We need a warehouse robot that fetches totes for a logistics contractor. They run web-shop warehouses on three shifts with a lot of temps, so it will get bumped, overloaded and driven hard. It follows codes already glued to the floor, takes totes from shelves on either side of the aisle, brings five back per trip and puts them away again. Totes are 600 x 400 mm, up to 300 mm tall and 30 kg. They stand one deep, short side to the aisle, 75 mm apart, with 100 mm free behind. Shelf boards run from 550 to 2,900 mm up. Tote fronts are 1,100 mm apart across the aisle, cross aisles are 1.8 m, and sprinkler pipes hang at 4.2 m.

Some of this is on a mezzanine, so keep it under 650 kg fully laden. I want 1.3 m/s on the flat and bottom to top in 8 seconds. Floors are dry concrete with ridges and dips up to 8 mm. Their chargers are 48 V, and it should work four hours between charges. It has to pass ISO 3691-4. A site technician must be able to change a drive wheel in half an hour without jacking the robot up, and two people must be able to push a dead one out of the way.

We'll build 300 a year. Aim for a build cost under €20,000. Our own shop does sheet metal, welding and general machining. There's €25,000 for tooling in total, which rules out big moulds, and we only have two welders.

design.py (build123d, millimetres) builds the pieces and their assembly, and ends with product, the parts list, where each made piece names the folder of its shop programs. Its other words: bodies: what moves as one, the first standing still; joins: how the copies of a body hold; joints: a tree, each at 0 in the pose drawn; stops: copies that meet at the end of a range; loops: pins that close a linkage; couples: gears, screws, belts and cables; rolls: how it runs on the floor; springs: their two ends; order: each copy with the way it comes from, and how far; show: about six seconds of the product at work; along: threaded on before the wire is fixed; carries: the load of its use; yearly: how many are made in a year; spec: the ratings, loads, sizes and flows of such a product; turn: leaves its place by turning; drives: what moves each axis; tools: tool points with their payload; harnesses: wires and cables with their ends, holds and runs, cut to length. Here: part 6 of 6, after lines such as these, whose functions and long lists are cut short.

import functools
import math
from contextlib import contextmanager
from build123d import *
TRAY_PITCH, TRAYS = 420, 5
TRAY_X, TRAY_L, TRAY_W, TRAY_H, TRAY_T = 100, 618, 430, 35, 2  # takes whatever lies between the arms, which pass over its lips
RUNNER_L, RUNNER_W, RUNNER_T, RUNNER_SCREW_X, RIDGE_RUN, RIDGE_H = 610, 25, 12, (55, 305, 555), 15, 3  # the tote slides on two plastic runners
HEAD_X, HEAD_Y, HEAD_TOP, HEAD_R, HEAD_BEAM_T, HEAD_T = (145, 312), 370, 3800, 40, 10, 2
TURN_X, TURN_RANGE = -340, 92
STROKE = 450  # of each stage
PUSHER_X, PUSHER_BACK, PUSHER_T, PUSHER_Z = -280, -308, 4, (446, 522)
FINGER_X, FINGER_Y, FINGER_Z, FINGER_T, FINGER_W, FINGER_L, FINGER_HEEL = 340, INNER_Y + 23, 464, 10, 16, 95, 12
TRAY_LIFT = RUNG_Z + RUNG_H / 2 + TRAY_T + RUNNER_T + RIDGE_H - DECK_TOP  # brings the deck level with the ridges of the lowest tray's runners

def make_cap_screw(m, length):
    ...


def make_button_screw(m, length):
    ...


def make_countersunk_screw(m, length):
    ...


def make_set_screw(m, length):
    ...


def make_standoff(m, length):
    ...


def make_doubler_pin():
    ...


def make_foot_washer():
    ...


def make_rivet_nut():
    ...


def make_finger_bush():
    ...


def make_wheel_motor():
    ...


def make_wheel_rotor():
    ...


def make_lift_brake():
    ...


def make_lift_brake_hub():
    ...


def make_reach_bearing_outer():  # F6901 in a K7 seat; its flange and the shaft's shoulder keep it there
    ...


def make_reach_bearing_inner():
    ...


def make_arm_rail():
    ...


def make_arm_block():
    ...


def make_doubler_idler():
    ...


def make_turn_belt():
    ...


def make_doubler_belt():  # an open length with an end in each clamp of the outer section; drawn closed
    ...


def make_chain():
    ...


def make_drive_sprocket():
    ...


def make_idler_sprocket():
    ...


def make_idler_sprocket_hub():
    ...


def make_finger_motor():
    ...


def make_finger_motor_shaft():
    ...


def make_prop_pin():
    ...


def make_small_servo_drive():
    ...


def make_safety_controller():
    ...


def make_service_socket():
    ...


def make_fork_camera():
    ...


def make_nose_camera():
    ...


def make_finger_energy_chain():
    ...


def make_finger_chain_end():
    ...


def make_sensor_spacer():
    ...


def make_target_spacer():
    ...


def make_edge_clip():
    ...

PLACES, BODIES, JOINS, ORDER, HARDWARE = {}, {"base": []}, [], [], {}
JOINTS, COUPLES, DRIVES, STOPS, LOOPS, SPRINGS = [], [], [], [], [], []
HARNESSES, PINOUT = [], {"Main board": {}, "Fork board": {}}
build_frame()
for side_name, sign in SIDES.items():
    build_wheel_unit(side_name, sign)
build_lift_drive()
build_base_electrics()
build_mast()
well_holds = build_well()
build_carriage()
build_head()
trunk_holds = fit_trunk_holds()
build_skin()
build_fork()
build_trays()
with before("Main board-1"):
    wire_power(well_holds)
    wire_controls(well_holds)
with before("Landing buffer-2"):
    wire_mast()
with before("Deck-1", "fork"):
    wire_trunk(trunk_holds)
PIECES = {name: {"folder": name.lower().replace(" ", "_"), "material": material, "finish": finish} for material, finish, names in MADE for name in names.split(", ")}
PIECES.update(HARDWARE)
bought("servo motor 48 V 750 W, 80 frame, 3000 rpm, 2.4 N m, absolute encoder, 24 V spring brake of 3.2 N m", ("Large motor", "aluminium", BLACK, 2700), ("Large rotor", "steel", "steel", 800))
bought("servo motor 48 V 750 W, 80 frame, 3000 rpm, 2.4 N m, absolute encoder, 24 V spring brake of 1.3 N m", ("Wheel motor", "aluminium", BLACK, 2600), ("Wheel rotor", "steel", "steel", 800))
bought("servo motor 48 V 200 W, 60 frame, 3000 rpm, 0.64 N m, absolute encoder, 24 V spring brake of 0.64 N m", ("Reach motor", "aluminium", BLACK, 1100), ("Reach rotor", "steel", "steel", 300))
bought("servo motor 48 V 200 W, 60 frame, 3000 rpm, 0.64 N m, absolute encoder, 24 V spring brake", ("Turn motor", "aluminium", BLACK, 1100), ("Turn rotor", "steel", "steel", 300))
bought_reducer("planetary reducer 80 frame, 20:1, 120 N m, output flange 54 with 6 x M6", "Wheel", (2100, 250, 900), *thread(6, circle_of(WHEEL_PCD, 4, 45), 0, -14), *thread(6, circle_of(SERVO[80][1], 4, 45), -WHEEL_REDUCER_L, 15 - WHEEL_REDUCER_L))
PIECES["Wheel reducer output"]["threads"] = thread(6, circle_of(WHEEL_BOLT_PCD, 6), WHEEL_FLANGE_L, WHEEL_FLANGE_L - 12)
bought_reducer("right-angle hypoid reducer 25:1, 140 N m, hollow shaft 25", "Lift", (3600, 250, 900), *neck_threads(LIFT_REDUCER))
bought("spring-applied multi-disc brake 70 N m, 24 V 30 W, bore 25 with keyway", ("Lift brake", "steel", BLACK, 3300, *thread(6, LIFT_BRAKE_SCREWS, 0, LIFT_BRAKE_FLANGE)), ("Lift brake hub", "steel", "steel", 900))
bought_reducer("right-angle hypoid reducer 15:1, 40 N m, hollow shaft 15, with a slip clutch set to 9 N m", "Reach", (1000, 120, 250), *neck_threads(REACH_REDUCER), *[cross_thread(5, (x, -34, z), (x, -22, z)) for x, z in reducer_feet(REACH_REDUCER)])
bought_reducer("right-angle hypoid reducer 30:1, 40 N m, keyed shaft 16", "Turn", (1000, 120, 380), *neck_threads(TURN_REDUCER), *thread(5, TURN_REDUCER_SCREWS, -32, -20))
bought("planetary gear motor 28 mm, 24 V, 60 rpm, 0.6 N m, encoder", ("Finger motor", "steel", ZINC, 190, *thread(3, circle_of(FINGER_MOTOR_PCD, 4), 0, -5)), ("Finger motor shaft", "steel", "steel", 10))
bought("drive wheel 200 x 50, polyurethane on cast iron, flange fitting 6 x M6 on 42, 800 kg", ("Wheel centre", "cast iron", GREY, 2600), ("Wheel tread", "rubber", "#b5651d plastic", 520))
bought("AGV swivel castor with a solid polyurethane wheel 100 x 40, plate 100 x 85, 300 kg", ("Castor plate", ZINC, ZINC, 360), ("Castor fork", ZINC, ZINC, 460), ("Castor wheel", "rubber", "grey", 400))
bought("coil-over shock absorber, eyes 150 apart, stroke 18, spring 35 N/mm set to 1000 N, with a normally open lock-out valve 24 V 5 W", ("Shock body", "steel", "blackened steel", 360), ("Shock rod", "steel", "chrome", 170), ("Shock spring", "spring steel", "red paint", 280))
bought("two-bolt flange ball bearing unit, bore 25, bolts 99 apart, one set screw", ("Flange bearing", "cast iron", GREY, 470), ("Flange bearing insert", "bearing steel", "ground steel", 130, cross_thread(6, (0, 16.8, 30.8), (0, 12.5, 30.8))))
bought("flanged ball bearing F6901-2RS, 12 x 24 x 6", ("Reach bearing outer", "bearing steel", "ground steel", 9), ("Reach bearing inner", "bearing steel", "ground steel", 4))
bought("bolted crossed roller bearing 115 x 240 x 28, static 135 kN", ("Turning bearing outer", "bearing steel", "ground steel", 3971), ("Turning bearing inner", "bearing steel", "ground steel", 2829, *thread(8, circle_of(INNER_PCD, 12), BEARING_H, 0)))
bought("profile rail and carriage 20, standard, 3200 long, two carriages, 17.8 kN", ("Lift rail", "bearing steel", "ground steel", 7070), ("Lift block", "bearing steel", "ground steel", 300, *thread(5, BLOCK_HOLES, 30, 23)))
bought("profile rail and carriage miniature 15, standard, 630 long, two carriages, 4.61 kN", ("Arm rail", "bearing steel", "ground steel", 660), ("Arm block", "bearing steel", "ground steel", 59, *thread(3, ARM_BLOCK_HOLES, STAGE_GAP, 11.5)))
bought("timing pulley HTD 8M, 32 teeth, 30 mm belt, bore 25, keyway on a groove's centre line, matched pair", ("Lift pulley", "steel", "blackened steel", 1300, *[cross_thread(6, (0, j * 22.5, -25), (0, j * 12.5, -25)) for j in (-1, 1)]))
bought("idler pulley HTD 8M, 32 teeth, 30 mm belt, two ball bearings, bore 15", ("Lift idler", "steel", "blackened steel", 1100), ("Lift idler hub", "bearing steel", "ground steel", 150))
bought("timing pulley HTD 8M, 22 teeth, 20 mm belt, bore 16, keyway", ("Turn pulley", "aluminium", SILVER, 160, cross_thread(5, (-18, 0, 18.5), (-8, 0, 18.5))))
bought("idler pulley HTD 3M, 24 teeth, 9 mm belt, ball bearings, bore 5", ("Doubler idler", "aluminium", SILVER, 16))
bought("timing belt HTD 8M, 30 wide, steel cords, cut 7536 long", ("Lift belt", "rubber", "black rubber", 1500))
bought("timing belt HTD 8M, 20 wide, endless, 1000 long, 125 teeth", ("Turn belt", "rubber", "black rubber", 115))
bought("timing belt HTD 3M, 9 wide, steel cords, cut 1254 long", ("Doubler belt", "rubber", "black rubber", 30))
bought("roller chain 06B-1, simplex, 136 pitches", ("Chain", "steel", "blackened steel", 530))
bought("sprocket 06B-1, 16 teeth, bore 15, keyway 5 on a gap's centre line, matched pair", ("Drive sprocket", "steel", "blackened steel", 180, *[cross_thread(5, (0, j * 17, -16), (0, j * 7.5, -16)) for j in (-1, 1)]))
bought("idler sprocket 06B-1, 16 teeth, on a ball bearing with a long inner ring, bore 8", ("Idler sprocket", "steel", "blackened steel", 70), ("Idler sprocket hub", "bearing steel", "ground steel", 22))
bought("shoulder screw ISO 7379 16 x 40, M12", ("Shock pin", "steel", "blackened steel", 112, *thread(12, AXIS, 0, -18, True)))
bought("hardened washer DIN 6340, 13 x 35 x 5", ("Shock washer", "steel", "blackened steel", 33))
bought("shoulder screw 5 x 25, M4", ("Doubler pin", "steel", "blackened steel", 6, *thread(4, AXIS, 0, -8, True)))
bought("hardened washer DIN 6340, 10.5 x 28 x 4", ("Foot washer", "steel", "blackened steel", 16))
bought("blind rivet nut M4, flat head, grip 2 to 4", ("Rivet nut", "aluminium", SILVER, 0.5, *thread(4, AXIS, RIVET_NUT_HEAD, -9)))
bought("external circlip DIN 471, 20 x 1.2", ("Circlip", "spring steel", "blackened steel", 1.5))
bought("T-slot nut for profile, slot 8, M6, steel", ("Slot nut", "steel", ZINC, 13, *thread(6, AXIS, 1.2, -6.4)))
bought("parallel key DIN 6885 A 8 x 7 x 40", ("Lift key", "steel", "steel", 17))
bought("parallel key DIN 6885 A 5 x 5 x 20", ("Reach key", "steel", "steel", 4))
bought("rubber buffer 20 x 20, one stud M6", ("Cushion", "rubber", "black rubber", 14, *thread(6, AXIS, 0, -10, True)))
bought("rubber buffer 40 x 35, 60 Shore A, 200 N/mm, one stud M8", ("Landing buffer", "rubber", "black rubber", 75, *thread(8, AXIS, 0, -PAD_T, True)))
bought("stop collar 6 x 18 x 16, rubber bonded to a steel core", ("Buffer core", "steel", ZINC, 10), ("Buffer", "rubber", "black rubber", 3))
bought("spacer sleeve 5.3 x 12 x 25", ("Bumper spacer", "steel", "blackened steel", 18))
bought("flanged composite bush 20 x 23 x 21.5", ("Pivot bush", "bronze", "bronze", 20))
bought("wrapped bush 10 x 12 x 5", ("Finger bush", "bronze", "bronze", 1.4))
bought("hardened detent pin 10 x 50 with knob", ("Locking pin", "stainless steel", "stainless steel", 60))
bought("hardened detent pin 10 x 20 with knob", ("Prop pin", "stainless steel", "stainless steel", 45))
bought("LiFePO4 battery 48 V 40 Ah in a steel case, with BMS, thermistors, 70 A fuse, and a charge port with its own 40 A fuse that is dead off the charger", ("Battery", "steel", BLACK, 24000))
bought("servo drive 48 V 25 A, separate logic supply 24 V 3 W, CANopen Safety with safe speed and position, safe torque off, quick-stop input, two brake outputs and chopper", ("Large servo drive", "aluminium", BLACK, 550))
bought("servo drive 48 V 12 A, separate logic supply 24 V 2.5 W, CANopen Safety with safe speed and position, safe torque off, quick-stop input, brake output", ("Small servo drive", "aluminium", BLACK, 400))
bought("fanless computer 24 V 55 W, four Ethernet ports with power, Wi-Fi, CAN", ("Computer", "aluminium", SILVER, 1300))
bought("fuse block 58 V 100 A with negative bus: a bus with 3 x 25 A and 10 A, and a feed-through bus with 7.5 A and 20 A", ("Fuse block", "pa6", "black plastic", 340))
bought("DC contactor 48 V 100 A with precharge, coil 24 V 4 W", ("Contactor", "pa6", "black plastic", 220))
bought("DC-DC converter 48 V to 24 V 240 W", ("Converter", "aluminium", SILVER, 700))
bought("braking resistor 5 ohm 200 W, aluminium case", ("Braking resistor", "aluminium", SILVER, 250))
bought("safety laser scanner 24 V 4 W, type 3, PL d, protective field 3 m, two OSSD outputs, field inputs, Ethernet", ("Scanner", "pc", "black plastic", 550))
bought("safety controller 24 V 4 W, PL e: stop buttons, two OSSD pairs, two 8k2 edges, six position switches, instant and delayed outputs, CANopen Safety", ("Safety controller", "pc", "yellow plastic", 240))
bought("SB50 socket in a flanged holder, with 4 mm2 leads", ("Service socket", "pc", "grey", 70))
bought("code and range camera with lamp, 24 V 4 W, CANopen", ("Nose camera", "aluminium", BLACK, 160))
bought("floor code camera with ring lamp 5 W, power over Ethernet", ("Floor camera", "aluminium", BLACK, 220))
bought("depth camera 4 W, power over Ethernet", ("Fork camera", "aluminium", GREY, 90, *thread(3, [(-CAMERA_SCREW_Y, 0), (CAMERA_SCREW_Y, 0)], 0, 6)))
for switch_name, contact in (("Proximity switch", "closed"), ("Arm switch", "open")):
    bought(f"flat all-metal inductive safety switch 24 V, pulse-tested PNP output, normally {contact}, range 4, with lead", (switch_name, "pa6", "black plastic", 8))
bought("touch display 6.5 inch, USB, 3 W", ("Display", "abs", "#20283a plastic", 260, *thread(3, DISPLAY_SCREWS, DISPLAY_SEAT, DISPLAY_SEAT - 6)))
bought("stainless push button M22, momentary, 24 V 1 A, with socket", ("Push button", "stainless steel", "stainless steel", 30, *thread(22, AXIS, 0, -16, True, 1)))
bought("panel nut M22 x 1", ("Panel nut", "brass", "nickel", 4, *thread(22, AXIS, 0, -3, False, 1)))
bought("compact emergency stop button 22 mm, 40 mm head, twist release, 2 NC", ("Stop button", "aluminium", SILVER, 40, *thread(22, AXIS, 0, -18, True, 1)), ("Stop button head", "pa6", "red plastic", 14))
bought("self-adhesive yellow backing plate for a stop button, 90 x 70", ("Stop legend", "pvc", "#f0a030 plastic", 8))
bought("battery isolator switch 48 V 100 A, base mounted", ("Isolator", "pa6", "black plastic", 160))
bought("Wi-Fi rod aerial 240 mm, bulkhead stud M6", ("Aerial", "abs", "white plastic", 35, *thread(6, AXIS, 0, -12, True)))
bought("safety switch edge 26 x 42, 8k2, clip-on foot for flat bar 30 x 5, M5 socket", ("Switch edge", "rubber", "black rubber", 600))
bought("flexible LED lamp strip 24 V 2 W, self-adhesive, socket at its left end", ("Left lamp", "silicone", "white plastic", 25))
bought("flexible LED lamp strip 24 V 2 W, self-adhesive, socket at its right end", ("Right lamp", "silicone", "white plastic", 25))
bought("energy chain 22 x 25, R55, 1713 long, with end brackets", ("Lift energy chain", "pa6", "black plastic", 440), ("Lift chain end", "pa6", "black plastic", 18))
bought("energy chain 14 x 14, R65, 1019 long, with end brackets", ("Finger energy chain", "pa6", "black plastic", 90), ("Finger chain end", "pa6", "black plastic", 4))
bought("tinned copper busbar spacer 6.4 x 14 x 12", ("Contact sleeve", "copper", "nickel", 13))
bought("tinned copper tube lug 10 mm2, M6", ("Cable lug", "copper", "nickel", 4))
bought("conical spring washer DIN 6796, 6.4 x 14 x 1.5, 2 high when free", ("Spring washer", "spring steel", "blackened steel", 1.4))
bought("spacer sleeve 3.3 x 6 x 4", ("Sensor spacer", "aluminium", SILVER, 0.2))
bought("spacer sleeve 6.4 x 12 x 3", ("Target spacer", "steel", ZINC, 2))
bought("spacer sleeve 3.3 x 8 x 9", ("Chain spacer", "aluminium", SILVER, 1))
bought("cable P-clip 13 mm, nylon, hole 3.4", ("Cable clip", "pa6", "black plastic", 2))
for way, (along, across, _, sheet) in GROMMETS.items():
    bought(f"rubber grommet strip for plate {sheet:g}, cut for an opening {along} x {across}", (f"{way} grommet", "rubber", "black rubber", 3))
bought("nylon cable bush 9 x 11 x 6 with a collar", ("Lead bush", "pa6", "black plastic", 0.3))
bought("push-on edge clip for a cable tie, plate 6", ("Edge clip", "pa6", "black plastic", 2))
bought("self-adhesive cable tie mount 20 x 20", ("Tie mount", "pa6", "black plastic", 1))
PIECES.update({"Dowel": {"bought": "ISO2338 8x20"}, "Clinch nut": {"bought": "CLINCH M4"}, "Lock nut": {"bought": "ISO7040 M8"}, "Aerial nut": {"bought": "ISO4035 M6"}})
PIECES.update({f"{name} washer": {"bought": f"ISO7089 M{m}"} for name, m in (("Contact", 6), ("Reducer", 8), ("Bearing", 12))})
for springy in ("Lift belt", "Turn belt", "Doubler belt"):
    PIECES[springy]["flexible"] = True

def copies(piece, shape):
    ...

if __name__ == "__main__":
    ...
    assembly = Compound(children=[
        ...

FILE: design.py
        *copies("Drive sprocket", make_drive_sprocket()),  # Drive sprocket
        *copies("Reach bearing outer", make_reach_bearing_outer()),  # Reach bearing outer
        *copies("Reach bearing inner", make_reach_bearing_inner()),  # Reach bearing inner
        *copies("Arm rail", make_arm_rail()),  # Arm rail
        *copies("Arm block", make_arm_block()),  # Arm block
        *copies("Doubler idler", make_doubler_idler()),  # Doubler idler
        *copies("Doubler pin", make_doubler_pin()),  # Doubler pin
        *copies("Doubler belt", make_doubler_belt()),  # Doubler belt
        *copies("Idler sprocket hub", make_idler_sprocket_hub()),  # Idler sprocket hub
        *copies("Idler sprocket", make_idler_sprocket()),  # Idler sprocket
        *copies("Finger bush", make_finger_bush()),  # Finger bush
        *copies("Finger motor", make_finger_motor()),  # Finger motor
        *copies("Finger motor shaft", make_finger_motor_shaft()),  # Finger motor shaft
        *copies("Chain", make_chain()),  # Chain
        *copies("Sensor spacer", make_sensor_spacer()),  # Sensor spacer
        *copies("Target spacer", make_target_spacer()),  # Target spacer
        *copies("Small servo drive", make_small_servo_drive()),  # Small servo drive
        *copies("Fork camera", make_fork_camera()),  # Fork camera
        *copies("Finger chain end", make_finger_chain_end()),  # Finger chain end
        *copies("Finger energy chain", make_finger_energy_chain()),  # Finger energy chain
        *copies("Turn belt", make_turn_belt()),  # Turn belt
        *copies("Edge clip", make_edge_clip()),  # Edge clip
        *copies("Wheel motor", make_wheel_motor()),  # Wheel motor
        *copies("Wheel rotor", make_wheel_rotor()),  # Wheel rotor
        *copies("Lift brake", make_lift_brake()),  # Lift brake
        *copies("Lift brake hub", make_lift_brake_hub()),  # Lift brake hub
        *copies("Service socket", make_service_socket()),  # Service socket
        *copies("Safety controller", make_safety_controller()),  # Safety controller
        *copies("Foot washer", make_foot_washer()),  # Foot washer
        *copies("Prop pin", make_prop_pin()),  # Prop pin
        *copies("Rivet nut", make_rivet_nut()),  # Rivet nut
        *copies("Nose camera", make_nose_camera()),  # Nose camera
        *copies("Button screw M3x10", make_button_screw(3, 10)),  # Button screw M3x10
        *copies("Button screw M3x5", make_button_screw(3, 5)),  # Button screw M3x5
        *copies("Button screw M3x6", make_button_screw(3, 6)),  # Button screw M3x6
        *copies("Button screw M3x8", make_button_screw(3, 8)),  # Button screw M3x8
        *copies("Button screw M4x10", make_button_screw(4, 10)),  # Button screw M4x10
        *copies("Button screw M4x6", make_button_screw(4, 6)),  # Button screw M4x6
        *copies("Button screw M5x12", make_button_screw(5, 12)),  # Button screw M5x12
        *copies("Button screw M5x16", make_button_screw(5, 16)),  # Button screw M5x16
        *copies("Button screw M5x35", make_button_screw(5, 35)),  # Button screw M5x35
        *copies("Button screw M5x8", make_button_screw(5, 8)),  # Button screw M5x8
        *copies("Button screw M6x10", make_button_screw(6, 10)),  # Button screw M6x10
        *copies("Button screw M6x12", make_button_screw(6, 12)),  # Button screw M6x12
        *copies("Button screw M6x25", make_button_screw(6, 25)),  # Button screw M6x25
        *copies("Cap screw M10x25", make_cap_screw(10, 25)),  # Cap screw M10x25
        *copies("Cap screw M10x30", make_cap_screw(10, 30)),  # Cap screw M10x30
        *copies("Cap screw M12x30", make_cap_screw(12, 30)),  # Cap screw M12x30
        *copies("Cap screw M3x10", make_cap_screw(3, 10)),  # Cap screw M3x10
        *copies("Cap screw M3x12", make_cap_screw(3, 12)),  # Cap screw M3x12
        *copies("Cap screw M3x14", make_cap_screw(3, 14)),  # Cap screw M3x14
        *copies("Cap screw M3x22", make_cap_screw(3, 22)),  # Cap screw M3x22
        *copies("Cap screw M4x10", make_cap_screw(4, 10)),  # Cap screw M4x10
        *copies("Cap screw M4x12", make_cap_screw(4, 12)),  # Cap screw M4x12
        *copies("Cap screw M4x8", make_cap_screw(4, 8)),  # Cap screw M4x8
        *copies("Cap screw M5x10", make_cap_screw(5, 10)),  # Cap screw M5x10
        *copies("Cap screw M5x16", make_cap_screw(5, 16)),  # Cap screw M5x16
        *copies("Cap screw M5x20", make_cap_screw(5, 20)),  # Cap screw M5x20
        *copies("Cap screw M5x45", make_cap_screw(5, 45)),  # Cap screw M5x45
        *copies("Cap screw M6x10", make_cap_screw(6, 10)),  # Cap screw M6x10
        *copies("Cap screw M6x18", make_cap_screw(6, 18)),  # Cap screw M6x18
        *copies("Cap screw M6x20", make_cap_screw(6, 20)),  # Cap screw M6x20
        *copies("Cap screw M6x25", make_cap_screw(6, 25)),  # Cap screw M6x25
        *copies("Cap screw M6x30", make_cap_screw(6, 30)),  # Cap screw M6x30
        *copies("Cap screw M6x40", make_cap_screw(6, 40)),  # Cap screw M6x40
        *copies("Cap screw M8x120", make_cap_screw(8, 120)),  # Cap screw M8x120
        *copies("Cap screw M8x20", make_cap_screw(8, 20)),  # Cap screw M8x20
        *copies("Cap screw M8x30", make_cap_screw(8, 30)),  # Cap screw M8x30
        *copies("Cap screw M8x35", make_cap_screw(8, 35)),  # Cap screw M8x35
        *copies("Countersunk screw M3x10", make_countersunk_screw(3, 10)),  # Countersunk screw M3x10
        *copies("Countersunk screw M3x12", make_countersunk_screw(3, 12)),  # Countersunk screw M3x12
        *copies("Countersunk screw M3x16", make_countersunk_screw(3, 16)),  # Countersunk screw M3x16
        *copies("Countersunk screw M3x20", make_countersunk_screw(3, 20)),  # Countersunk screw M3x20
        *copies("Countersunk screw M3x8", make_countersunk_screw(3, 8)),  # Countersunk screw M3x8
        *copies("Countersunk screw M4x12", make_countersunk_screw(4, 12)),  # Countersunk screw M4x12
        *copies("Countersunk screw M4x16", make_countersunk_screw(4, 16)),  # Countersunk screw M4x16
        *copies("Countersunk screw M4x25", make_countersunk_screw(4, 25)),  # Countersunk screw M4x25
        *copies("Countersunk screw M5x20", make_countersunk_screw(5, 20)),  # Countersunk screw M5x20
        *copies("Countersunk screw M5x25", make_countersunk_screw(5, 25)),  # Countersunk screw M5x25
        *copies("Set screw M4x8", make_set_screw(4, 8)),  # Set screw M4x8
        *copies("Set screw M5x10", make_set_screw(5, 10)),  # Set screw M5x10
        *copies("Set screw M6x10", make_set_screw(6, 10)),  # Set screw M6x10
        *copies("Set screw M6x6", make_set_screw(6, 6)),  # Set screw M6x6
        *copies("Set screw M8x12", make_set_screw(8, 12)),  # Set screw M8x12
        *copies("Standoff M3x10", make_standoff(3, 10)),  # Standoff M3x10
        *copies("Standoff M4x18", make_standoff(4, 18)),  # Standoff M4x18
        *copies("Standoff M4x40", make_standoff(4, 40)),  # Standoff M4x40
        *copies("Standoff M4x70", make_standoff(4, 70)),  # Standoff M4x70
        *copies("Standoff M6x150", make_standoff(6, 150)),  # Standoff M6x150
        *copies("Standoff M6x75", make_standoff(6, 75)),  # Standoff M6x75
        *copies("Standoff M8x25", make_standoff(8, 25)),  # Standoff M8x25
    ])

product = {
    "name": "Warehouse tote handling robot",
    "yearly": 300,
    "pieces": PIECES,
    "bodies": BODIES,
    "joins": JOINS,
    "joints": JOINTS,
    "stops": STOPS,
    "loops": LOOPS,
    "couples": COUPLES,
    "springs": SPRINGS,
    "drives": DRIVES,
    "rolls": {"along": [1, 0, 0], "wheels": [["near wheel", "Wheel tread-1"], ["far wheel", "Wheel tread-2"], *[[f"castor wheel {k}", f"Castor wheel-{k}"] for k in range(1, 5)]]},
    "tools": [{"on": "Pusher-1", "at": [TURN_X + FINGER_X, 0, FINGER_Z], "payload_kg": 30}],  # between the fingers; shelf and deck bear the tote, which the arms only drag
    "carries": [{"on": ["Deck strip-1", "Deck strip-2"], "newtons": 300}, *[{"on": [f"Tray runner-{2 * k + n}" for n in (1, 2)], "newtons": 300} for k in range(TRAYS)]],
    "harnesses": HARNESSES,
    "order": ORDER,
    "show": [
        {"move": {"roll": -400, "lift": 1400}, "seconds": 1.5},
        {"move": {"turn": -90}, "seconds": 0.7},
        {"move": {"reach": STROKE}, "seconds": 0.8},
        {"move": {"near finger": 90, "far finger": 90}, "seconds": 0.3},
        {"move": {"reach": 0}, "seconds": 0.8},
        {"move": {"turn": 0, "lift": TRAY_LIFT + 2 * TRAY_PITCH + 2, "near finger": 0, "far finger": 0}, "seconds": 1},
        {"move": {"reach": (TRAY_X + RIDGE_RUN + 1 - TURN_X - PUSHER_X) / 2}, "seconds": 0.7},
        {"move": {"reach": 0}, "seconds": 0.6},
    ],
    "spec": {"grams": 350000, "volts": 48, "size": [None, None, HEAD_TOP]},
}
